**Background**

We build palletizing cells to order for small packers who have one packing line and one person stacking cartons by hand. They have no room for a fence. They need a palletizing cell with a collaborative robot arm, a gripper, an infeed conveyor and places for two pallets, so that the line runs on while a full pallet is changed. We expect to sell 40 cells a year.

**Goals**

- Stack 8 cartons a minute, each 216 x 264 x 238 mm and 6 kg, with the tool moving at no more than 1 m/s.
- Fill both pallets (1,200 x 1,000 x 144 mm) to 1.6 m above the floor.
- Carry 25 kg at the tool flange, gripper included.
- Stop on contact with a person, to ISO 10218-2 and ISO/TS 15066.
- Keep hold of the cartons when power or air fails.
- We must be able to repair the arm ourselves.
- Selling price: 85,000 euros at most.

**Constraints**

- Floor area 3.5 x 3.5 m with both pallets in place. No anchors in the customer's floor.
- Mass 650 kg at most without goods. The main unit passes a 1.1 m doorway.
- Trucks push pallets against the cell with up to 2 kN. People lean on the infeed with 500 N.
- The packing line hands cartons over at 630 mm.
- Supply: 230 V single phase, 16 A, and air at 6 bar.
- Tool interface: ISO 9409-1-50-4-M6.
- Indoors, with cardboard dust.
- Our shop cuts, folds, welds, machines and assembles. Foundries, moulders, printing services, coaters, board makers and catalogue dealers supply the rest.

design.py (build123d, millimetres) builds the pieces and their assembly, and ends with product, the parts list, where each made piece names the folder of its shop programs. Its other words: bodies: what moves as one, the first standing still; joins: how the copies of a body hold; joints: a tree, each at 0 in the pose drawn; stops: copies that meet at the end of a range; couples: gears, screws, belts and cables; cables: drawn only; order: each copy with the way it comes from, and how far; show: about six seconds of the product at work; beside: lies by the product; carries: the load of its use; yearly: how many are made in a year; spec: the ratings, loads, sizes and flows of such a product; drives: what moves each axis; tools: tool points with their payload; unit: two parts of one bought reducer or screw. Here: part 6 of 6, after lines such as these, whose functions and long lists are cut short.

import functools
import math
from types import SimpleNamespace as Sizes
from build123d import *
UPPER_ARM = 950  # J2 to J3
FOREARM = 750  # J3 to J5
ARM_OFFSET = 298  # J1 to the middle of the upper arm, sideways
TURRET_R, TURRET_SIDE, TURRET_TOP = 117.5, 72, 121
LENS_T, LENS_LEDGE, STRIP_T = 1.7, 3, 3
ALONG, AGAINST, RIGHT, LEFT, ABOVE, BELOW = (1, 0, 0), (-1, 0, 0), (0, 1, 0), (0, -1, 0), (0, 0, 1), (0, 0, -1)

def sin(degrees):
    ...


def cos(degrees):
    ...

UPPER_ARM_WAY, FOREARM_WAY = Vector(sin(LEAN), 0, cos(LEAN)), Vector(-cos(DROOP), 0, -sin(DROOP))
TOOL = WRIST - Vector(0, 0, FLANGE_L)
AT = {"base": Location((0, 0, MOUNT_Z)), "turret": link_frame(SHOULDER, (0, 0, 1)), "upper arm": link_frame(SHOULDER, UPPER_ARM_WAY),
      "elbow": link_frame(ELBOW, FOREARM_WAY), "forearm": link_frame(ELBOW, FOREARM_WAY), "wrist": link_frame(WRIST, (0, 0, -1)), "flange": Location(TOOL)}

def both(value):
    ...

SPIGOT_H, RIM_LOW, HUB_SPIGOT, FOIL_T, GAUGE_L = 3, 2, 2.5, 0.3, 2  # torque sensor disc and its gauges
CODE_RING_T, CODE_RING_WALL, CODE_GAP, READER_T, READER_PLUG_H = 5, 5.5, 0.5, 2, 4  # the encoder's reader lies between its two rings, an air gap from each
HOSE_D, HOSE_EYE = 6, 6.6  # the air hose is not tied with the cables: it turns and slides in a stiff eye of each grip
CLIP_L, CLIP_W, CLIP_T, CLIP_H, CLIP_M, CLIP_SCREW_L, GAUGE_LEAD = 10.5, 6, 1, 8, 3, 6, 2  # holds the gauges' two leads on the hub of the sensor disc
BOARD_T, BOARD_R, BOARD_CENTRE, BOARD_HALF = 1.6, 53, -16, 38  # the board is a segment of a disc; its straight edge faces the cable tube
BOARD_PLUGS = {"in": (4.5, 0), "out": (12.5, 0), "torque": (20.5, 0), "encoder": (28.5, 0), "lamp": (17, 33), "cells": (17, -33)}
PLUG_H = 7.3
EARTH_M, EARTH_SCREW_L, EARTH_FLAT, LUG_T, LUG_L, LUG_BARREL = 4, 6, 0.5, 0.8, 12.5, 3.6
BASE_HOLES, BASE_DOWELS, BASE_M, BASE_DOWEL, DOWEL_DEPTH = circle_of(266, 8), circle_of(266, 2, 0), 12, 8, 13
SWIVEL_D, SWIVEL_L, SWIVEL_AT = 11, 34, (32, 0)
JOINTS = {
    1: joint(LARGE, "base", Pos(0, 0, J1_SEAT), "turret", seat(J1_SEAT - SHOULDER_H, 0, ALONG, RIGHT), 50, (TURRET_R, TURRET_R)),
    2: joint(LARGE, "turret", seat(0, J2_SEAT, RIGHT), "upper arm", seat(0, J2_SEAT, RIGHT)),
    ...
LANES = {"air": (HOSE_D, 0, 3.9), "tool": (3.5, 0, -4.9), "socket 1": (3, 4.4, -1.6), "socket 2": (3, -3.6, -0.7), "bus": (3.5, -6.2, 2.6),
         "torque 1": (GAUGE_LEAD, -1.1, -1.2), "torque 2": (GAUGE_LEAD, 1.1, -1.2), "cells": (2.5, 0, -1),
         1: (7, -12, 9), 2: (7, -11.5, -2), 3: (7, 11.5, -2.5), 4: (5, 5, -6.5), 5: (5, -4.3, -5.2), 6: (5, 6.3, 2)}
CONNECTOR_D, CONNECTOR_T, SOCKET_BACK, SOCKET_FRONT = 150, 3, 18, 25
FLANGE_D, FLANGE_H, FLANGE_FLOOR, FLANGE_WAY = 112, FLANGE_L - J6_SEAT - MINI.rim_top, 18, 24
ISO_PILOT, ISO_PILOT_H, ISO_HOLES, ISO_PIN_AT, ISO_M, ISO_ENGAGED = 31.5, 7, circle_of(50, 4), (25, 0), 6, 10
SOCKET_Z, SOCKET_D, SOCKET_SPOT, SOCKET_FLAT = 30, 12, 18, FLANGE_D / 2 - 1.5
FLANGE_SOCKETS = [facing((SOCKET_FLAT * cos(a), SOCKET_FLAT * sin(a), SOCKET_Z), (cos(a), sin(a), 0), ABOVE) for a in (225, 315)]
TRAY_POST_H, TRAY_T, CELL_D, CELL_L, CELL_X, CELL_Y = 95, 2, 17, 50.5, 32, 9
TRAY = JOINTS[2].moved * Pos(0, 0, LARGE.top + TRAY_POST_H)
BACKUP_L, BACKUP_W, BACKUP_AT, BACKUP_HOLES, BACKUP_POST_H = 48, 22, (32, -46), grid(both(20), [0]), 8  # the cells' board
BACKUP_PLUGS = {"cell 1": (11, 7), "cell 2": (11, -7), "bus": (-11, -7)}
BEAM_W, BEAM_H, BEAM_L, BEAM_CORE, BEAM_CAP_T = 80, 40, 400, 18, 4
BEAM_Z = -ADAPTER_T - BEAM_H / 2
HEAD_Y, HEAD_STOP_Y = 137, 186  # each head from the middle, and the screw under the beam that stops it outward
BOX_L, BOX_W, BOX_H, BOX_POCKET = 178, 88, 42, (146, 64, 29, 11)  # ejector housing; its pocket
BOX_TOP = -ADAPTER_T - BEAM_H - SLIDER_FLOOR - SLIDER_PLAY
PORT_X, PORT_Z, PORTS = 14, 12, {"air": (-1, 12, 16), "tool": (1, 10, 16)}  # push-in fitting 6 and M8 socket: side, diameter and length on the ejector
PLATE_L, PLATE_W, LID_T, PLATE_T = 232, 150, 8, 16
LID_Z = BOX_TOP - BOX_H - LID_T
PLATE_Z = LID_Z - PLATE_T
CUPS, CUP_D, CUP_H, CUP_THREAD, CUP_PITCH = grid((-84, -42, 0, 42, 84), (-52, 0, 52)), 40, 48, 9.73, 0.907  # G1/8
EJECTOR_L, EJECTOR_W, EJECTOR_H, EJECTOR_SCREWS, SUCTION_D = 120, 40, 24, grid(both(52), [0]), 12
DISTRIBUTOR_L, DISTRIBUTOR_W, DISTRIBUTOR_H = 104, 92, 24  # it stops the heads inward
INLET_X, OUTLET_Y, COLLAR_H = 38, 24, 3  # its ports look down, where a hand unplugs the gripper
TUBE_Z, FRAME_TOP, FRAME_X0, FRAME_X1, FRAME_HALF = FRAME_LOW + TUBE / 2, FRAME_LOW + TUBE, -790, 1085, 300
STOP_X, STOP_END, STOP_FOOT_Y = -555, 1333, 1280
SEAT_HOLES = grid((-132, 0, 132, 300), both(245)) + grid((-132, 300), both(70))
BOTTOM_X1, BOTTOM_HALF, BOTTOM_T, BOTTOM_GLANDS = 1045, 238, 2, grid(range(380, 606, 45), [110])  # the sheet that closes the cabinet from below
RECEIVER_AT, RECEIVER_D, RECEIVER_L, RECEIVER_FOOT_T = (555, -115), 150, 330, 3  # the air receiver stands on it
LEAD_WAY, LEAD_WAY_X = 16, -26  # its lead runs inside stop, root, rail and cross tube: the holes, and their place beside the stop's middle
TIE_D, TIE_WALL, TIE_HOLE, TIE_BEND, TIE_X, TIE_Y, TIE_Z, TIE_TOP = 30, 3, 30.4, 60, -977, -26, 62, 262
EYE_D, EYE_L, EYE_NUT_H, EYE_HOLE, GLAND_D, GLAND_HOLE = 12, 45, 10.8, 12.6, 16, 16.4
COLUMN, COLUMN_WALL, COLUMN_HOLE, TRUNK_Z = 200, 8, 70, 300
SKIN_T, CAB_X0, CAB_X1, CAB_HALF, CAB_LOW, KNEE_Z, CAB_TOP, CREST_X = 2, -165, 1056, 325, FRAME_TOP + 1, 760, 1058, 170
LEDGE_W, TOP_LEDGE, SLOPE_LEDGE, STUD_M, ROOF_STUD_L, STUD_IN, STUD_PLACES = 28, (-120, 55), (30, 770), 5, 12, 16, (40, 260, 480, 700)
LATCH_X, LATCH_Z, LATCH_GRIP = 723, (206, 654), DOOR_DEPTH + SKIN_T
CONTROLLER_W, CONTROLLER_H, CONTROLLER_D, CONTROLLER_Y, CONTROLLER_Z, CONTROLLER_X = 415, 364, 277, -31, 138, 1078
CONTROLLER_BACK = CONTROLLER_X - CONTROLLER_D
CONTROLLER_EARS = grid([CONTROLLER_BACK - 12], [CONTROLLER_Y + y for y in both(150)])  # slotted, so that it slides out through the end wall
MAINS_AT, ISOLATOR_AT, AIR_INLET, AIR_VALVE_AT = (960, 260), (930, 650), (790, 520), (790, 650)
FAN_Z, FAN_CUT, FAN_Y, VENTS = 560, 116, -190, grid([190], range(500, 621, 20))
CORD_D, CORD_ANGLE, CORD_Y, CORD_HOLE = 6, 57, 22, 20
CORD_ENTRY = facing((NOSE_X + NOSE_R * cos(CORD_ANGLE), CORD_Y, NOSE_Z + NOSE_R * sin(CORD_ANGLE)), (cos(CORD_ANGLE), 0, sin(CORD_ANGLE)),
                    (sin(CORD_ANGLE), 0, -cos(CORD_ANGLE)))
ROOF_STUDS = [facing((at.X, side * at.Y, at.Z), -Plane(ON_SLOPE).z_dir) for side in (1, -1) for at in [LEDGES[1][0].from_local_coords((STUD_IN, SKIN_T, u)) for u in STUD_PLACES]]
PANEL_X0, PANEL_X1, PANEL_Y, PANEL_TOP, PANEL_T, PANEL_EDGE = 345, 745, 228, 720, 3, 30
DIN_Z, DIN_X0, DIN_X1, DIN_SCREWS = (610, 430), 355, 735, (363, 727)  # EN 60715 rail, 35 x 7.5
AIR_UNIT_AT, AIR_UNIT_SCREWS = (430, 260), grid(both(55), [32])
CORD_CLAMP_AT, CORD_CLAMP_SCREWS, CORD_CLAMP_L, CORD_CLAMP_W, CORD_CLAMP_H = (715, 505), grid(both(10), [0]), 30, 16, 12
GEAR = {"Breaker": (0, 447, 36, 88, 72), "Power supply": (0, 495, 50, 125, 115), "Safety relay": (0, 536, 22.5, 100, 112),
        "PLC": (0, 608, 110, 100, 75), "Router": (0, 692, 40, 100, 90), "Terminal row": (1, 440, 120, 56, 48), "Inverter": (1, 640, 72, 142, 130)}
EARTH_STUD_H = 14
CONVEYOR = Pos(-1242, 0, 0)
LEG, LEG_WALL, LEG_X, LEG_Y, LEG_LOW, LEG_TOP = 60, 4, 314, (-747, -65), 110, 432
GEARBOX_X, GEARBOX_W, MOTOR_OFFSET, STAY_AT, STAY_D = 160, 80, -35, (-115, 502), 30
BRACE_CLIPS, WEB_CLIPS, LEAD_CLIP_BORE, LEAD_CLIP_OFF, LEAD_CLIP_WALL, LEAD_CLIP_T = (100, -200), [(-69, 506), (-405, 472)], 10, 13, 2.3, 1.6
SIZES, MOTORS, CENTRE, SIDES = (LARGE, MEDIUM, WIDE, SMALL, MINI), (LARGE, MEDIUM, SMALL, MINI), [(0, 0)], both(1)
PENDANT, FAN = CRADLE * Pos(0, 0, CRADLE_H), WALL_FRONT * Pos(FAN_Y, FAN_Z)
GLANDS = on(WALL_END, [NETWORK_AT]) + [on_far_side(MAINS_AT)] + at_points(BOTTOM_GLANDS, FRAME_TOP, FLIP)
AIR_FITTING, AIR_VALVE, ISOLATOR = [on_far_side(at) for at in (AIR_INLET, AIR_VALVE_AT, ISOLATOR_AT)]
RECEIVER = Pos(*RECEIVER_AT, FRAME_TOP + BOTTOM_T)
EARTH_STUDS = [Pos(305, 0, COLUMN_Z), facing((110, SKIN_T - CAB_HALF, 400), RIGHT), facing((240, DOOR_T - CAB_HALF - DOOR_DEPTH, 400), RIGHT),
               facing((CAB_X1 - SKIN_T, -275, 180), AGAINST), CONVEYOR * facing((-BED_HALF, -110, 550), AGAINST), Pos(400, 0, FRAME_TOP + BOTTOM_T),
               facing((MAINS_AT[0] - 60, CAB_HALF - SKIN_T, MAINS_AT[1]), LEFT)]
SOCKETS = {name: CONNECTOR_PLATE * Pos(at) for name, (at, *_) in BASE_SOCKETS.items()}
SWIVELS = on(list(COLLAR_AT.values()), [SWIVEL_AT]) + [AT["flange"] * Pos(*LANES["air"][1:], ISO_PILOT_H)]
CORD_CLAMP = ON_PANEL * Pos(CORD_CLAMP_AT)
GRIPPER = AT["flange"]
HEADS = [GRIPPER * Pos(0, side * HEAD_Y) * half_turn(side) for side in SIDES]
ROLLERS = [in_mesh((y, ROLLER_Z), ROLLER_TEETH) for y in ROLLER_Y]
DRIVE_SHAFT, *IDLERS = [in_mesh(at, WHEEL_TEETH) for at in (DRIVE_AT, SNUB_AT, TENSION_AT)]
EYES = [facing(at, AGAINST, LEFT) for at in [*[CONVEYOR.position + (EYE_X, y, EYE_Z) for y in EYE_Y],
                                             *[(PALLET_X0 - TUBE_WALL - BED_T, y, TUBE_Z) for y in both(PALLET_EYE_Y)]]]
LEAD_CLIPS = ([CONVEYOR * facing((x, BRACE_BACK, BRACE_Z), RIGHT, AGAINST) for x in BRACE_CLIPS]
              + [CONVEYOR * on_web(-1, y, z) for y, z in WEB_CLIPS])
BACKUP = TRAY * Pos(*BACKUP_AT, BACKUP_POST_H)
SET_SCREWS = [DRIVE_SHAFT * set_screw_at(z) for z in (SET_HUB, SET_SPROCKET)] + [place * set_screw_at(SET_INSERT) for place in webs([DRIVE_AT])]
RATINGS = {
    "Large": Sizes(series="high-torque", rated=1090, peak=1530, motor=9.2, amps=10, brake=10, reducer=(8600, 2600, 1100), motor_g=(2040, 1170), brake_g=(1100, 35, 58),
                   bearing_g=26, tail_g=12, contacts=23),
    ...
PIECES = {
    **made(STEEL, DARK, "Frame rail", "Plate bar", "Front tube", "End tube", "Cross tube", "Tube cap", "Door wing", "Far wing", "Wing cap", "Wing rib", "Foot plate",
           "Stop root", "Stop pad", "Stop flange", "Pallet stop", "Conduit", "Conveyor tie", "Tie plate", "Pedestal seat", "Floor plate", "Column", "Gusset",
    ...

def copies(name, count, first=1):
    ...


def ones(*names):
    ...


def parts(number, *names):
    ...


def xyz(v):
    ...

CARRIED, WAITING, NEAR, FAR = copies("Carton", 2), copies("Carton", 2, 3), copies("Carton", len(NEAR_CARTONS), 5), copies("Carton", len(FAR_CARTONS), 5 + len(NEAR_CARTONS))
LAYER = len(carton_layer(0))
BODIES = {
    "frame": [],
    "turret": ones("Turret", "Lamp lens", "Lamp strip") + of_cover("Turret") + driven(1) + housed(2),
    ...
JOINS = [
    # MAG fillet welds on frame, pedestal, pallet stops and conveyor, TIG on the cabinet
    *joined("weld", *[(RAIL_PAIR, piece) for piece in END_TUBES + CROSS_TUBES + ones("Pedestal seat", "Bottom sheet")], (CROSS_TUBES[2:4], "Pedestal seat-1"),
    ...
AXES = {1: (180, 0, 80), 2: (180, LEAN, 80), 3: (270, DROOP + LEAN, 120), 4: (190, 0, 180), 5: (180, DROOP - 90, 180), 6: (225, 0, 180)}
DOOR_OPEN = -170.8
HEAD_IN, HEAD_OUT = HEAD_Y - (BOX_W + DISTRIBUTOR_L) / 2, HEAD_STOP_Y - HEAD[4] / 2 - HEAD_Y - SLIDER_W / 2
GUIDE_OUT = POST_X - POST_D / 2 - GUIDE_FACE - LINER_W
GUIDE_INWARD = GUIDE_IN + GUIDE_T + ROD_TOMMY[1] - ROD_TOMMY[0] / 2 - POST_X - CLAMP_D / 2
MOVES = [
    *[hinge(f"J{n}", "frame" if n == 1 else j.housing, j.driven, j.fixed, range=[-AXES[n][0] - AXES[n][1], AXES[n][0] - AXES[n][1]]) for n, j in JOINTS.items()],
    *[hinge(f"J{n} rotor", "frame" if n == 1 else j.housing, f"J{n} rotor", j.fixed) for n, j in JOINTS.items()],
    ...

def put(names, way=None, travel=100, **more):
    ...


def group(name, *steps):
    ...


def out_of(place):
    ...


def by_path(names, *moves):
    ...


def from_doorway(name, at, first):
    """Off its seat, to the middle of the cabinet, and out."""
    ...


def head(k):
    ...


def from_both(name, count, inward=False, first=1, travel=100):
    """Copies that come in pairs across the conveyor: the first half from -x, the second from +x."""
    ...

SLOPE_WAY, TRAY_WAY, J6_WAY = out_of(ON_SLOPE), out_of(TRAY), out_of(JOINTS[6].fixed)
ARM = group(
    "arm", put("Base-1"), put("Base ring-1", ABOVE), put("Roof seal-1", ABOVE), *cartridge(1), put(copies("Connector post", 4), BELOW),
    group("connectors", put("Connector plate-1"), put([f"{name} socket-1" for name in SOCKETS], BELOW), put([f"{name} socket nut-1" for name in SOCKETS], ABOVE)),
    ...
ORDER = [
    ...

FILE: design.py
    put(copies("Cable gland", len(BOTTOM_GLANDS), 3), BELOW), put(copies("Gland nut", len(BOTTOM_GLANDS), 3), ABOVE),
    # The pedestal is welded, and its top is faced and reamed, before it comes to the frame.
    group("pedestal", put("Floor plate-1"), put("Column-1", ABOVE), put(copies("Gusset", 6) + ["Earth stud-1"], ABOVE, 720), put("Mounting plate-1", ABOVE),
          put("Trunk bush-1", ALONG, 30), put(copies("Base dowel", 2), ABOVE)),
    put("@pedestal", ABOVE), *[by_path(f"Pedestal screw-{k}", (0, 0, 50), (x, y, 0)) for k, (x, y) in enumerate(SEAT_HOLES, 1)],
    put("Air receiver-1", ABOVE), put(copies("Receiver screw", 4), ABOVE, 200),
    ARM, put("@arm", ABOVE, 200), *[by_path(f"Base screw-{k}", (0, 0, 60), (x, y, 0)) for k, (x, y) in enumerate(BASE_HOLES, 1)],
    group("switchgear", put("Switchgear plate-1"), put(copies("Plate nut", 8), RIGHT, 40), put(copies("Top-hat rail", 2) + ones("Air unit", "Cord clamp"), LEFT),
          put(copies("Switchgear screw", 6) + copies("Cord clamp screw", 2), LEFT), put(ones(*GEAR), LEFT)),
    put("@switchgear", ABOVE), put(copies("Plate screw", 3), ABOVE, 620),
    group("hood", put("Front wall-1"), put("Door side-1", LEFT), put("Far side-1", RIGHT), put(copies("Hinge pin", 2), LEFT), put(["Earth stud-2", "Door jamb-1"], RIGHT),
          put(copies("Roof nut", 6), AGAINST, 30), put(copies("Roof nut", 4, 7), BELOW, 30), put(copies("Valve nut", 2) + ["Earth stud-7"], LEFT, 30),
          put(copies("Fan nut", 4), ALONG, 30), put("Filter fan-1", AGAINST), put(copies("Fan screw", 4), AGAINST)),
    by_path("@hood", (-740, 0, 0), (0, 0, 150), (-560, 0, 0)), put(copies("Sill screw", 4), LEFT), put(copies("Sill screw", 4, 5), RIGHT), put("Deck-1", ABOVE, 40),
    put("Door seal-1", LEFT),
    put(["Cable gland-2", *ones("Air inlet", "Air valve", "Isolator handle")], RIGHT), put(["Gland nut-2", "Gland nut-9", "Isolator-1"], LEFT),
    put(copies("Isolator screw", 4) + copies("Valve screw", 2), RIGHT),
    group("roof", put("Roof-1"), put(copies("Roof stud", len(ROOF_STUDS)), SLOPE_WAY, 30), put(["Earth stud-4", "Controller seal-1"], AGAINST),
          put(copies("Cradle nut", 4), -SLOPE_WAY, 30), put("Roof plug-1", ABOVE), put("Cord grommet-1", out_of(CORD_ENTRY), 30), put("Cable gland-1", ALONG),
          put("Gland nut-1", AGAINST, 30)),
    by_path("@roof", SLOPE_WAY * (ROOF_STUD_L - 1), (1300, 0, 0)), put("Roof filler-1", AGAINST, 150), put(copies("Roof screw", 6), ALONG),
    put(copies("Roof screw", 4, 7), ABOVE), *[from_doorway(f"Ledge nut-{k}", stud.position, SLOPE_WAY * -20) for k, stud in enumerate(ROOF_STUDS, 1)],
    *[from_doorway(f"Controller screw-{k}", (*ear, CONTROLLER_Z), (0, 0, 200)) for k, ear in enumerate(CONTROLLER_EARS, 1)],
    group("door", put("Door-1"), put(copies("Hinge barrel", 2), AGAINST), put("Earth stud-3", RIGHT), put(copies("Latch housing", 2) + copies("Latch insert", 2), LEFT),
          put(copies("Latch nut", 2), RIGHT)),
    by_path("@door", (0, 0, 25), (0, -100, 0)),
    *[by_path(f"{name}-{k}", (0, 40, 0), (40, 100, 340 - z), (400, 0, 0)) for name in ("Latch cam", "Cam screw") for k, z in enumerate(LATCH_Z, 1)],
    put(ones("Controller", "Controller fan guard", "Controller switch", "Controller lock"), ALONG, 320),  # its screws are pulled tight through the open door
    put("Cradle-1", SLOPE_WAY), put(copies("Cradle screw", 4), SLOPE_WAY),
    put(ones("Pendant", "Pendant screen", "Stop collar", "Stop button"), SLOPE_WAY),
    group("adapter", put("Adapter-1"), put("Adapter dowel-1", ABOVE)), put("@adapter", BELOW), put(copies("Adapter screw", 4), BELOW),
    group("beam", put("Beam-1"), put("Beam sleeve-1", ABOVE, 50)), put("@beam", BELOW), put("Distributor-1", BELOW),
    put(copies("Beam screw", 4), BELOW), *head(1), *head(2),
    group("trestles", put(copies("Leg brace", 2)), *from_both("Leg", 4), put(copies("Leg nut", 8), ABOVE), put(copies("Leg insert", 4), BELOW),
          put(copies("Lead clip", 2), RIGHT), put(copies("Brace screw", 2), RIGHT)),
    group("conveyor feet", put(copies("Conveyor foot", 4)), put(copies("Foot nut", 4, 7), ABOVE, 150)),
    group("outer channel", put("Outer channel-1"), put(copies("Leg cheek", 2), BELOW), put(copies("End stop nut", 2), ALONG), put(copies("Eye tab", 2), ABOVE),
          *[put(names, AGAINST) for names in (copies("Eye nut", 2) + ["Earth stud-5"], copies("Photo eye", 2), copies("Eye lock nut", 2), copies("Lead clip", 2, 3),
                                              copies("Web screw", 2, 3))], put(copies("Lead clip nut", 2), ALONG)),
    group("tensioner", put("Tension arm-1"), put(["Idler-2", "Idler stud-2"], AGAINST), put("Tensioner screw-1", ALONG)),
    group("gearmotor", put("Drive shaft-1"), put(copies("Key", 2), Plane(DRIVE_SHAFT).x_dir, 20), put(ones("Gearmotor", "Gearmotor hub"), AGAINST, 600),
          put("Drive sprocket-1", ALONG), put("Motor stay-1", ALONG),
          put(copies("Set screw", 2), out_of(SET_SCREWS[0]), 20)),
    group("conveyor", put("Drive channel-1"), put(copies("Leg cheek", 2, 3), BELOW), put(copies("End stop nut", 2, 3), AGAINST),
          put(copies("Guard nut", 2, 4), ABOVE, 30), put("Slot cover-1", AGAINST), put(copies("Web screw", 2), ALONG), put(ones("Idler", "Idler stud"), AGAINST),
          put("@tensioner", AGAINST), put("Arm bolt-1", AGAINST), put(ones("Idler washer", "Tension washer"), ALONG), put(ones("Idler screw", "Pivot screw", "Arm nut"), ALONG),
          put("@gearmotor", AGAINST), put("Stay screw-1", ALONG),
          put(copies("Roller", len(ROLLERS)) + copies("Roller axle", len(ROLLERS)), ABOVE), put("@outer channel", AGAINST), *from_both("Axle screw", 2 * len(ROLLERS)),
          *[put([f"Shaft bearing housing-{k}", f"Shaft bearing insert-{k}"], way) for k, way in ((1, AGAINST), (2, ALONG))], *from_both("Bearing screw", 4),
          *[by_path(f"Bearing nut-{k}", (x, 0, 0), (0, 0, -150)) for k, x in enumerate((11, 11, -11, -11), 1)],
          *[put(f"Set screw-{k}", out_of(place), 15) for k, place in enumerate(SET_SCREWS[2:], 3)], put("Chain-1", in_place="threaded"),
          group("lower guard", put("Sprocket guard-1"), put(copies("Shield nut", 2), ALONG, 20)), put("@lower guard", BELOW, 450),
          put(copies("Guard screw", 2, 4), BELOW),
          by_path("Shaft shield-1", (-10, 0, 0), (0, -200, 0), (0, 0, -580)), put(copies("Shield screw", 2), AGAINST, 30), put("@trestles", BELOW, 120),
          *from_both("Leg screw", 8), put("@conveyor feet", BELOW),
          group("guard", put("Chain guard-1"), by_path(copies("Guard nut", 3), (-10, 0, 0), (0, 0, -100)), put("Chain strip-1", RIGHT, 800),
                put(copies("Strip screw", 3), ABOVE), put(copies("Strip nut", 3), BELOW)), put("@guard", ABOVE), put(copies("Guard screw", 3), ALONG),
          put("End stop-1", RIGHT), *from_both("End stop screw", 4),
          put(copies("Post screw", 4), BELOW, 60), put(copies("Guide post", 4), ABOVE), put(copies("Guide clamp", 4), ABOVE), put(copies("Guide rail", 2), ABOVE),
          *from_both("Guide rod", 4, travel=220), *from_both("Guide liner", 2, True), *from_both("Liner screw", 4, True),
          put(copies("Guide knob", 4) + copies("Rod pin", 4), ABOVE)),
    put("@conveyor", LEFT), put(copies("Brace screw", 2, 3), RIGHT), put("Pallet-1", LEFT), put("Pallet-2", RIGHT), put(NEAR[:3], ABOVE), put(NEAR[3:], ABOVE),
    *[put(FAR[k:k + LAYER], ABOVE) for k in range(0, len(FAR), LAYER)], put(WAITING, ABOVE), put(CARRIED, BELOW),
]


# ---- Cables and hoses ----
GEAR_Y, CABINET_Y, BEND = PANEL_Y - 20, 70, 3.1  # a bend's radius in diameters
# Each lead's diameter and its place in conduit and tie, in the order of the glands; and the places of those that go on through the clips
TIE_LANES = {"earth": (4, 0, 0.5), "eye 1": (4.5, -7.5, -0.5), "eye 2": (4.5, 7.5, -0.5), "pallet 1": (4.5, -3.5, 6), "pallet 2": (4.5, 3.5, 6), "motor": (8, 0, -6.5)}
CLIP_LANES = {"earth": (0, 2.7), "eye 1": (-2.3, -1.1), "eye 2": (2.3, -1.1)}
# The middle of the harness through each link, from the tube of one joint to the tube of the next
WAYS = {
    "turret": [(-145, 0), (-95, -84), (0, -84)],
    "upper arm": [(0, 215), (105, 228), (200, 285), (420, ARM_OFFSET), (580, ARM_OFFSET), (860, 328), (UPPER_ARM, 328)],
    "elbow": [(0, 88), (0, 50), (0, 0)],
    "forearm": [(540, 0), (690, -61), (FOREARM, -71.5)],
    "wrist": [(0, -68), (-40, -45), (-40, 0)],
}


def point(place, *at):
    return (place * Pos(*at)).position


def bent(body, corners, d):
    """A cable through corners, each rounded a little over three diameters: a point and a direction where every bend starts and ends."""
    corners = [Vector(corner) for corner in corners]
    ways = [(b - a).normalized() for a, b in zip(corners, corners[1:])]
    run = [(corners[0], ways[0])]
    for corner, before, after in zip(corners[1:], ways, ways[1:]):
        back = max(BEND * d * math.tan(math.radians(before.get_angle(after) / 2)), d / 2)
        run += [(corner - before * back, before), (corner + after * back, after)]
    run.append((corners[-1], ways[-1]))
    return [[body, xyz(at), xyz(way)] for (at, way), (before, _) in zip(run, run[-1:] + run) if (at - before).length > 0.1]


def behind_socket(name, x=0, y=0):
    return point(SOCKETS[name], x, y, SOCKET_BACK)


def lane(n, cable):
    """The corners of one cable in the link that houses joint n; in the pedestal it rises from its socket."""
    link, (_, side, lift), mouth = JOINTS[n].housing, LANES[cable], point(JOINTS[n].fixed, 0, 0, JOINTS[n].size.board)
    if n == 1:
        start = behind_socket("Air") if cable == "air" else behind_socket("Power" if cable in JOINTS else "Signal", -lift, side)
        end = mouth + (-lift, side, 0)
        return [start, start + (0, 0, 15), end - (0, 0, 15), end]
    middle = [point(JOINTS[n - 1].moved, 0, 0, JOINTS[n - 1].size.top), *[point(AT[link], x, y) for x, y in WAYS[link]], mouth]
    lefts = [out_of(AT[link]).cross(b - a).normalized() for a, b in zip(middle, middle[1:])]
    mitres = [lefts[0], *((a + b) / (1 + a.dot(b)) for a, b in zip(lefts, lefts[1:])), lefts[-1]]
    return [at + mitre * side + out_of(AT[link]) * lift for at, mitre in zip(middle, mitres)]


def body_of(n):
    return "frame" if n == 1 else JOINTS[n].housing if n in JOINTS else "flange"


def lanes(cable, last):
    """From the base's socket into the tube of the last joint."""
    return [entry for n in range(1, last + 1) for entry in bent(body_of(n), lane(n, cable), LANES[cable][0])]


def over_plug(n, plug, rise=0, shift=0):
    s, (x, y) = JOINTS[n].size, BOARD_PLUGS[plug]
    return point(JOINTS[n].fixed, s.board_x + x, shift - y, s.board - BOARD_T - rise)


def lane_to_plug(n, cable, plug):
    return lane(n, cable)[:-2] + [over_plug(n, plug, PLUG_H + BEND * LANES[cable][0]), over_plug(n, plug)]


def into_tube(n, cable, plug, shift=0):
    """From a plug on the board of joint n, round into its harness grip."""
    d, mouth, axis = LANES[cable][0], lane(n, cable)[-1], out_of(JOINTS[n].fixed)
    turn = over_plug(n, plug, PLUG_H + BEND * d, shift)
    return bent(body_of(n), [over_plug(n, plug, 0, shift), turn, mouth + axis * (turn - mouth).dot(axis), mouth], d)


def cable(d, finish, *runs):
    return {"d": d, "finish": finish, "through": [entry for run in runs for entry in run]}


def lead(d, finish, *corners, body="frame"):
    return cable(d, finish, bent(body, corners, d))


def motor_cable(n):
    s, d = JOINTS[n].size, LANES[n][0]
    x, z = 1 - s.board_x - s.socket[0], s.board - s.socket[2] / 2
    turn, end = point(JOINTS[n].fixed, x - BEND * d - 1, 0, z), point(JOINTS[n].fixed, x, 0, z)
    corners = lane(1, 1)[:2] + [turn - (0, 0, 40)] if n == 1 else lane(n, n)[:-3]
    return cable(d, "orange rubber", lanes(n, n - 1), bent(body_of(n), corners + [turn, end], d))


def earth_lead(n):
    """From the drive socket's earth contact to the motor housing, which is screwed through the reducer to its link."""
    s, x = JOINTS[n].size, -27
    (_, y, lug), z = s.earth.position + (0, LUG_BARREL / 2, 0), s.board - s.socket[2] / 2
    corners = (x, s.socket[1] / 2, z), (x, y, z), (x, y, lug), (-LUG_L, y, lug)
    return lead(3, EARTH, *[point(JOINTS[n].fixed, *corner) for corner in corners], body=body_of(n))


def encoder_lead(n):
    s, d = JOINTS[n].size, 2.5
    turn = PLUG_H + BEND * d
    return lead(d, SIGNAL, *[point(JOINTS[n].fixed, *s.reader_plug, z) for z in (s.reader - READER_PLUG_H, s.board - BOARD_T - turn)], over_plug(n, "encoder", turn),
                over_plug(n, "encoder"), body=body_of(n))


def bus_cable(n):
    d = LANES["bus"][0]
    return cable(d, "violet rubber", into_tube(n - 1, "bus", "out") if n > 1 else [], bent(body_of(n), lane_to_plug(n, "bus", "in"), d))


def torque_lead(n, channel):
    """Each channel has a screened lead of its own. It twists between the harness grip and the clip on the sensor disc, and lies still from there to the foil."""
    s, name, side = JOINTS[n].size, f"torque {channel}", SIDES[channel - 1]
    x, y, top = s.web[1] / 2 - 3, side * (GAUGE_LEAD / 2 + 0.1), s.top + CLIP_H
    corners = [point(JOINTS[n].moved, *at) for at in ((0, y, s.top), (0, y, top), (x, y, top), (x, y, s.top + FOIL_T))]
    return cable(GAUGE_LEAD, SIGNAL, into_tube(n, name, "torque", 3 * side), bent(body_of(n + 1), corners, GAUGE_LEAD))


def in_flange(name, *corners):
    return bent("flange", [point(GRIPPER, *corner) for corner in corners], LANES[name][0])


def to_distributor(name):
    """From under the beam's sleeve, through the distributor and up into its port from below."""
    (d, x, y), port, under = LANES[name], PORTS[name][0] * INLET_X, BEAM_Z - BEAM_H / 2 - DISTRIBUTOR_H - COLLAR_H
    return (x, y, under - BEND * d), (port, 0, under - BEND * d), (port, 0, under)

def air_hoses():
    """No length is tied anywhere, and each ends in a swivel: the joints bend the hose, but do not wring it."""
    ends = lambda k, way: [point(SWIVELS[k], 0, 0, way * (SWIVEL_L / 2 + z)) for z in (0, 50)]
    run = lambda n, corners=None: bent(body_of(n), corners or lane(n, "air"), HOSE_D)
    arm, forearm, (_, x, y) = lane(3, "air"), lane(5, "air"), LANES["air"]
    return [cable(HOSE_D, AIR, run(1), run(2), run(3, arm[:4] + ends(0, -1)[::-1])),
            cable(HOSE_D, AIR, run(3, ends(0, 1) + arm[6:]), run(4), run(5, [forearm[0], forearm[0] + FOREARM_WAY * 60, *ends(1, -1)[::-1]])),
            cable(HOSE_D, AIR, run(5, ends(1, 1) + forearm[2:]), run(6), in_flange("air", (x, y, FLANGE_H - SPIGOT_H), (x, y, ISO_PILOT_H + SWIVEL_L / 2))),
            cable(HOSE_D, AIR, in_flange("air", (x, y, ISO_PILOT_H - SWIVEL_L / 2), *to_distributor("air")))]


def gripper_cable():
    """Two slack turns in the tool flange wind and unwind with J6."""
    (_, x, y), r, high, low = LANES["tool"], 25, 41, 34
    angles = range(90, -361, -90)
    turns = [["flange", xyz(point(GRIPPER, r * cos(a), r * sin(a), high + (low - high) * k / len(angles))), xyz((sin(a), -cos(a), 0))] for k, a in enumerate(angles[:-1], 1)]
    return cable(LANES["tool"][0], SIGNAL, lanes("tool", 6), in_flange("tool", (x, y, FLANGE_H - SPIGOT_H), (x, y, high), (-r, y, high), (-r, 6, high)), turns,
                 in_flange("tool", (r, 6, low), (r, y, low), (x, y, low), *to_distributor("tool")))


def to_flange_socket(name, place):
    d, x, y = LANES[name]
    corners = point(GRIPPER, x, y, FLANGE_H - SPIGOT_H), point(GRIPPER, x, y, SOCKET_Z), point(GRIPPER * place, 0, 0, -30), point(GRIPPER * place, 0, 0, -10)
    return cable(d, SIGNAL, lanes(name, 6), bent("flange", corners, d))


def to_ejector(k, name, finish):
    """From the distributor in a slack loop, so that the head can be set."""
    d, (side, _, length) = LANES[name][0], PORTS[name]
    x, z, loop, near, far = side * PORT_X, BOX_TOP - BOX_H + PORT_Z, side * 60, OUTLET_Y - HEAD_Y, -BOX_W / 2 - 26
    corners = [(x, near, BEAM_Z - BEAM_H / 2 - DISTRIBUTOR_H - COLLAR_H), (x, near, z), (loop, near, z), (loop, far, z), (x, far, z), (x, -EJECTOR_W / 2 - length, z)]
    run = bent(f"head {k}", [point(HEADS[k - 1], *corner) for corner in corners], d)
    return cable(d, finish, [["flange", *entry[1:]] for entry in run[:3]], run[3:])


def backup_plug(name, z):
    return point(BACKUP, *BACKUP_PLUGS[name], BOARD_T + z)


def terminal(device, side, shift=0, y=GEAR_Y):
    rail, x, _, height, _ = GEAR[device]
    return Vector(x + shift, y, DIN_Z[rail] + side * height / 2)


def panel_lead(d, finish, start, end, z):
    return lead(d, finish, start, (start.X, start.Y, z), (end.X, end.Y, z), end)


def from_row(shift, z, *corners):
    start = terminal("Terminal row", -1, shift)
    return start, (start.X, GEAR_Y, z), (start.X, CABINET_Y, z), *corners


def from_socket(name, y, z, *corners):
    """Down the pedestal from the plug in one of the arm's sockets, and out through the trunk bush."""
    start = point(SOCKETS[name], 0, 0, -SOCKET_FRONT)
    return start, (start.X, start.Y, TRUNK_Z + z), (COLUMN / 2 + 150, y, TRUNK_Z + z), *corners


def through_frame(name, first, beyond=()):
    """From the cabinet down through a gland and along the conduit. With corners beyond, it goes on through the tie and out of its top."""
    (d, y, z), (gland_x, gland_y) = TIE_LANES[name], BOTTOM_GLANDS[list(TIE_LANES).index(name)]
    y, x, low, bend = TIE_Y + y, TIE_X + z, TIE_Z + z, Vector(TIE_X + TIE_BEND, TIE_Y + y, TIE_Z + TIE_BEND)
    corners = [*first, (gland_x, gland_y, Vector(first[-1]).Z), (gland_x, gland_y, low), (gland_x, y, low)]
    if not beyond:
        return corners
    rise = (x, y, Vector(beyond[0]).Z)
    return bent("frame", [*corners, (bend.X, y, low)], d) + bent("frame", [(x, y, bend.Z), rise, *beyond], d)


def on_conveyor(*corners):
    return [point(CONVEYOR, *corner) for corner in corners]


def through_clips(name):
    """From the tie along the rear brace, up behind the outer leg and round the end of the outer channel."""
    y, z = CLIP_LANES[name]
    first, second, third = [point(clip, 0, LEAD_CLIP_OFF + y, LEAD_CLIP_BORE / 2 + LEAD_CLIP_WALL + z) for clip in LEAD_CLIPS[:3]]
    top, behind_leg = TIE_TOP + 25 + y, LEG_Y[1] + LEG / 2 + 17 + y
    return [(first.X + 100, first.Y, top), first + (40, 0, 0), second - (40, 0, 0), (second.X - 80, behind_leg, second.Z), (third.X, behind_leg, second.Z),
            (third.X, behind_leg, third.Z), third - (0, 35, 0)]


def to_conveyor_eye(k, shift):
    name, tail = f"eye {k + 1}", point(EYES[k], 0, 0, EYE_L)
    last, turn = point(LEAD_CLIPS[3], 0, LEAD_CLIP_OFF, LEAD_CLIP_BORE / 2 + LEAD_CLIP_WALL), tail - (20, 0, 0)
    onward = [(last.X, -140, last.Z), last - (0, 35, 0), (turn.X, tail.Y, last.Z + 70)] if k else [(turn.X, -100, 540), (turn.X, tail.Y, 600)]
    return cable(4.5, SIGNAL, through_frame(name, from_row(shift, 380)[:2], [*through_clips(name), *onward, turn, tail]))


def to_pallet_eye(k, shift):
    name, tail, x = f"pallet {k + 1}", point(EYES[2 + k], 0, 0, EYE_L), STOP_X + LEAD_WAY_X
    *_, (_, y, z) = corners = through_frame(name, from_row(shift, 365)[:2])
    return lead(4.5, SIGNAL, *corners, (x, y, z), (x, y + SIDES[k] * 100, TUBE_Z), (x, tail.Y, TUBE_Z), tail)


def pendant_cord():
    """Three metres of it lie coiled on the controller, and are drawn out through the grommet for teaching. From the coil it goes through its clamp to the controller."""
    centre, r, turns = Vector(900, CORD_Y - 80, CONTROLLER_Z + CONTROLLER_H), 80, 6
    coil = [["frame", xyz(centre + (-r * sin(a), r * cos(a), 90 - a / 45)), xyz((-cos(a), -sin(a), 0))] for a in range(90, 360 * turns, 90)]
    entry = [point(PENDANT, 107.5, 0, 10), point(PENDANT, 140, 0, 10), point(CORD_ENTRY, 0, 0, 32), point(CORD_ENTRY, 0, 0, -60), centre + (r, r, 90), centre + (0, r, 90)]
    (x, y, z), out = point(CORD_CLAMP, 0, 0, CORD_CLAMP_H / 2), centre + (0, r, 42)
    end = [out, (x, out.Y, out.Z), (x, y, out.Z), (x, y, z - 35), (x, CABINET_Y + 40, z - 35), (CONTROLLER_BACK, CABINET_Y + 40, z - 35)]
    return cable(CORD_D, MAINS, bent("frame", entry, CORD_D), coil, bent("frame", end, CORD_D))


def earth_wire(start, rise, *corners):
    return lead(4, EARTH, point(EARTH_STUDS[start], 0, 0, EARTH_STUD_H), point(EARTH_STUDS[start], 0, 0, rise), *corners)


def to_stud(k, rise):
    return point(EARTH_STUDS[k], 0, 0, rise), point(EARTH_STUDS[k], 0, 0, EARTH_STUD_H)


AIR, MAINS, SIGNAL, EARTH = "blue plastic", "black rubber", "grey rubber", "green-yellow plastic"
AIR_X, AIR_Y, AIR_Z = AIR_UNIT_AT[0], PANEL_Y - 28, AIR_UNIT_AT[1]
RECEIVER_PORTS = [point(RECEIVER, x, 0, RECEIVER_D / 2 + 10) for x in both(RECEIVER_L / 2)]
ROUTER_PORT, PATCH_Y, PATCH_Z = terminal("Router", 0, y=PANEL_Y - GEAR["Router"][-1]), 40, 420  # the controller's patch lead
# Supply: the site's 230 V 16 A line enters by the far side's gland and goes through the isolator, whose handle is outside, and the breaker to the terminal row.
# Its earth goes to a stud beside the gland, and from there to the row's earth terminals. That feed, the earth wires and the controller's branch (10 A) are 2.5 mm2;
# the branches to the inverter (3 A) and the 24 V 5 A supply are 1.5 mm2.
# The 24 V rail feeds PLC, safety relay, router, filter fan. The inverter drives the conveyor motor (1.4 A) by a screened cable.
# That cable, the conveyor's earth and the eyes' leads run in steel tube from the cabinet's floor to the conveyor and the stops.
# Patch leads join PLC and controller to the router, which the site's network reaches through the end wall.
# The PLC runs the inverter by a lead of its own. It lets the arm pick when both eyes of the conveyor are covered, and stack where a pallet covers the eye in its stop.
# The controller's amplifiers (20 A peak on J1 and J2, 14 A on J3, 6 A on J4 to J6) and its 24 V brake outputs reach the arm's power socket by one cable.
# From there a cable runs to each drive socket, whose earth contact is wired to the motor housing: each link is earthed without a bearing in the way.
# The signal socket carries four 24 V circuits, each fused in the controller: the joint bus (1 A), the gripper (1 A) and the two flange sockets (2 A each).
# The bus has two RS-485 pairs, and runs from joint board to joint board. A board has two channels, each of which reads an encoder channel and a gauge bridge;
# the controller compares them. The board of J2 switches the lamp.
# Each channel senses the bus's 24 V. When that fails, the two cells feed the second channel of each board for ten seconds at least, until the brakes have closed and it has
# stored its turns. They do so by a core of their own, which does not reach the controller: 1.8 W, or 0.4 A, which leaves 4.6 V at a regulator that needs 4.
# Every cable is drawn as one round strand. In the arm it is loose FEP cores in a braided sleeve, nine for a motor (phases, earth, brake, thermistor, screen);
# each bundle is tied in one joint's harness grip, and twists through that tube and on to the next grip
# The pendant's stop button opens two channels: the controller drops amplifiers and brakes, and the safety relay opens the inverter's two safe torque off inputs.
# Air: lockable valve, air unit, receiver, arm, distributor, ejectors. Without power the ejectors go on sucking; without air the receiver feeds them
# until the pressure switch has had the cartons set down, and their non-return valves keep the vacuum. An uncovered cup shuts its own check valve.
CABLES = [
    *[make(n) for make in (motor_cable, earth_lead, bus_cable, encoder_lead) for n in JOINTS], *[torque_lead(n, channel) for n in JOINTS for channel in (1, 2)],
    *air_hoses(), gripper_cable(), *[to_ejector(k, name, finish) for k in (1, 2) for name, finish in zip(PORTS, (AIR, SIGNAL))],
    *[to_flange_socket(f"socket {k}", place) for k, place in zip((2, 1), FLANGE_SOCKETS)],
    *[lead(2, finish, over_plug(2, "lamp") + (0, 0, x), over_plug(2, "lamp", 20) + (0, 0, x), point(AT["turret"], 60 + x, -65, -25), point(AT["turret"], 60 + x, -85),
           point(AT["turret"], 60 + x, LENS_T + STRIP_T - TURRET_R), body="turret") for x, finish in zip(both(1), ("red plastic", "black plastic"))],
    *[lead(2, "red plastic", point(TRAY, CELL_X + CELL_L, 1.3 * y, 11), point(TRAY, 93, 1.3 * y, 11), point(TRAY, 93, 1.3 * y, BACKUP_POST_H + BOARD_T + z),
           backup_plug(plug, z), backup_plug(plug, 0), body="upper arm")
      for y, plug, z in ((-CELL_Y, "cell 1", 18), (CELL_Y, "cell 2", 24))],
    lead(2.5, SIGNAL, backup_plug("bus", 0), backup_plug("bus", 34), *lane_to_plug(3, "cells", "cells")[3:], body="upper arm"),
    lead(22, MAINS, *from_socket("Power", 0, -10, (CONTROLLER_BACK, 30, TRUNK_Z + 10))),
    lead(10, "violet rubber", *from_socket("Signal", 15, 16, (CONTROLLER_BACK, -40, TRUNK_Z + 30))),
    lead(8, AIR, *from_socket("Air", -15, 16, RECEIVER_PORTS[0] - (50, 0, 0), RECEIVER_PORTS[0])),
    lead(8, AIR, *[point(AIR_VALVE, 0, *at) for at in ((30, 20), (50, 20), (90, 70))], point(AIR_FITTING, 0, 0, 70), (AIR_INLET[0], AIR_Y, AIR_INLET[1]),
         (AIR_INLET[0], AIR_Y, AIR_Z), (AIR_X + 45, AIR_Y, AIR_Z)),
    lead(8, AIR, (AIR_X - 45, AIR_Y, AIR_Z), (345, AIR_Y, AIR_Z), (345, 40, AIR_Z), (760, 40, AIR_Z), RECEIVER_PORTS[1] + (40, 0, 0), RECEIVER_PORTS[1]),
    lead(9, MAINS, point(GLANDS[1], 0, 0, 20), point(GLANDS[1], 0, 0, -45), point(ISOLATOR, 0, 100, -45), point(ISOLATOR, 0, 35, -45)),
    lead(4, EARTH, point(GLANDS[1], -6, 0, -16), point(GLANDS[1], -6, 0, -42), *to_stud(6, 40)),
    earth_wire(6, 50, (755, GEAR_Y + 10, 340), terminal("Terminal row", -1, 48, GEAR_Y + 10) - (0, 0, 62), terminal("Terminal row", -1, 48, GEAR_Y + 10)),
    lead(9, MAINS, point(ISOLATOR, 0, -35, -45), point(ISOLATOR, 0, -70, -45), (775, GEAR_Y, 720), (GEAR["Breaker"][1], GEAR_Y, 720), terminal("Breaker", 1)),
    lead(9, MAINS, terminal("Breaker", -1), terminal("Terminal row", 1, 7)), lead(7, MAINS, terminal("Power supply", -1), terminal("Terminal row", 1, 55)),
    lead(4, SIGNAL, terminal("Power supply", -1, 0, 190), terminal("Terminal row", 1, 55, 190)),
    *[panel_lead(4, SIGNAL, terminal(device, -1), terminal("Terminal row", 1, shift), z)
      for device, shift, z in (("Safety relay", 40, 512), ("PLC", 30, 520), ("Router", 20, 528))],
    panel_lead(7, MAINS, terminal("Terminal row", -1, 55), terminal("Inverter", -1, -20), 330),
    panel_lead(5, "yellow rubber", terminal("Safety relay", -1, 0, 190), terminal("Inverter", 1, -20, 190), 530),
    lead(5, SIGNAL, terminal("PLC", -1, 42, 190), terminal("Inverter", 1, 10, 190)),
    lead(9, MAINS, *from_row(40, 365, (700, CABINET_Y, 365), (CONTROLLER_BACK, CABINET_Y, 365))),
    lead(6, SIGNAL, *from_row(25, 345, (700, CABINET_Y, 345), (CONTROLLER_BACK, CABINET_Y, 345))),
    lead(6, SIGNAL, point(GLANDS[0], 0, 0, 20), point(GLANDS[0], 0, 0, -40), (1000, 215, 200), (770, 190, 200), (770, 190, 690), (GEAR["Router"][1], 190, 690),
         terminal("Router", 1, 0, 190)),
    panel_lead(6, SIGNAL, terminal("Router", 1), terminal("PLC", 1, 30), 690),
    lead(6, SIGNAL, ROUTER_PORT, (ROUTER_PORT.X, PATCH_Y, ROUTER_PORT.Z), (ROUTER_PORT.X, PATCH_Y, PATCH_Z), (CONTROLLER_BACK, PATCH_Y, PATCH_Z)),
    lead(4, SIGNAL, terminal("Terminal row", -1, -20), terminal("Terminal row", -1, -20) - (0, 0, 60), (350, GEAR_Y, 330), (350, AIR_Y, AIR_Z - 37),
         (AIR_X - 38, AIR_Y, AIR_Z - 37)),
    lead(4, SIGNAL, *from_row(-10, 380, (330, CABINET_Y, 380), (300, FAN_Y, FAN_Z), (CAB_X0 + 45, FAN_Y, FAN_Z))),
    pendant_cord(),
    cable(8, MAINS, through_frame("motor", [terminal("Inverter", -1, 15), terminal("Inverter", -1, 15) - (0, 0, 70)],
                                  on_conveyor((72, -10, 350), (72, -318, 350), (GEARBOX_X - 40, -318, 350)))),
    *[to_conveyor_eye(k, shift) for k, shift in enumerate((-38, -30))], *[to_pallet_eye(k, shift) for k, shift in enumerate((0, 10))],
    lead(4, EARTH, *from_row(-50, 375, (EARTH_STUDS[0].position.X, CABINET_Y, 375), (EARTH_STUDS[0].position.X, CABINET_Y, 240), *to_stud(0, 50))),
    earth_wire(0, 40, (200, -285, 300), *to_stud(1, 35)), earth_wire(0, 45, *to_stud(5, 60)),
    earth_wire(0, 34, (340, -275, 190), (600, -275, 200), (700, -275, 420), (800, -275, 200), *to_stud(3, 60)),  # with slack, so that the roof slides off
    cable(4, EARTH, through_frame("earth", to_stud(0, 60)[::-1], [*through_clips("earth"), point(EARTH_STUDS[4], 0, 0, 45) - (0, 0, 45), *to_stud(4, 45)])),
    cable(4, EARTH, bent("frame", [point(EARTH_STUDS[1], 0, 0, EARTH_STUD_H), point(EARTH_STUDS[1], 0, 0, 50), (200, -275, 330)], 4),
          bent("door", [(225, -275, 330), *to_stud(2, 70)], 4)),
]


def pose(*angles, seconds, **more):
    return {"move": {**{f"J{n}": angle for n, angle in enumerate(angles, 1)}, **{name.replace("_", " "): value for name, value in more.items()}}, "seconds": seconds}


SHOW = [pose(60.4, -22.5, -7.7, -11.8, 20.3, -24.5, conveyor=-600, seconds=1.5), pose(126.9, -30.2, 8.6, 0, 38.8, 36.9, conveyor=-1200, seconds=1.5),
        pose(126.9, -60.3, 10.3, 0, 70.6, 36.9, seconds=1), pose(126.9, -68.6, 7, 0, 75.6, 36.9, seconds=0.4), pose(126.9, -76.5, 2.7, 0, 79.2, 36.9, seconds=0.6),
        pose(126.9, -68.5, 7.1, 0, 75.6, 36.9, carton_1=126, carton_2=126, seconds=0.6), pose(126.9, -60.2, 10.4, 0, 70.6, 36.9, carton_1=256, carton_2=256, seconds=0.6)]

product = {
    "name": "Collaborative palletizing cell", "yearly": 40, "pieces": PIECES, "bodies": BODIES, "joins": JOINS, "joints": MOVES,
    "stops": [{"joint": "door", "at": DOOR_OPEN, "between": ["Door-1", "Door side-1"]},
              *[{"joint": f"head {k}", "at": -HEAD_IN, "between": [f"Ejector housing-{k}", "Distributor-1"]} for k in (1, 2)],
              *[{"joint": f"head {k}", "at": HEAD_OUT, "between": [f"Slider-{k}", f"Head stop screw-{k}"]} for k in (1, 2)],
              *[{"joint": f"guide {k}", "at": -GUIDE_OUT, "between": [f"Guide liner-{k}", f"Guide post-{2 * k}"]} for k in (1, 2)],
              *[{"joint": f"guide {k}", "at": GUIDE_INWARD, "between": [f"Rod pin-{2 * k}", f"Guide clamp-{2 * k}"]} for k in (1, 2)]],
    "couples": [*[{"follows": f"J{n} rotor", "drive": f"J{n}", "ratio": -j.size.ratio, "between": parts(n, "wave generator", "reducer output"), "unit": True}
                  for n, j in JOINTS.items()],
                *[{"follows": f"roller {k}", "drive": "conveyor", "between": [f"Roller-{k}", "Drive sprocket-1"], "belt": "Chain-1"} for k in range(1, len(ROLLERS) + 1)],
                {"follows": "idler", "drive": "conveyor", "between": ["Idler-1", "Drive sprocket-1"], "belt": "Chain-1"},
                {"follows": "tensioner", "drive": "conveyor", "between": ["Idler-2", "Drive sprocket-1"], "belt": "Chain-1", "crossed": True}],
    "drives": [*[{"joint": f"J{n}", "by": parts(n, "stator", "rotor"), "rated": RATINGS[j.size.name].rated, "peak": RATINGS[j.size.name].peak, "speed": AXES[n][2],
                  "brake": True} for n, j in JOINTS.items()],
               {"joint": "conveyor", "by": ones("Gearmotor", "Gearmotor hub"), "rated": 20, "peak": 36, "speed": 550}],
    "tools": [{"on": "Tool flange-1", "at": xyz(TOOL), "payload_kg": 25}],  # the arm's rating
    "carries": [{"on": copies("Roller", len(ROLLERS)), "newtons": 400}], "cables": CABLES, "order": ORDER, "show": SHOW,
    "beside": ["Pallet-2"],  # it stands on the floor against its guide and stop, like the near one
    "spec": {"grams": 560000, "volts": 230, "watts": 2400, "mates": [["Tool flange-1", "PCD 50"]],  # watts: the connected load; the mean draw is about half
             # The heads work at 0.6 bar below the air's pressure, not above it
             "flows": [{"of": "air", "bar": 0.6, "in": xyz(point(head, *CUPS[0], PLATE_Z + 11)), "out": xyz(point(head, 0, 0, LID_Z + LID_T / 2)), "bore": 4}
                       for head in HEADS]},
}
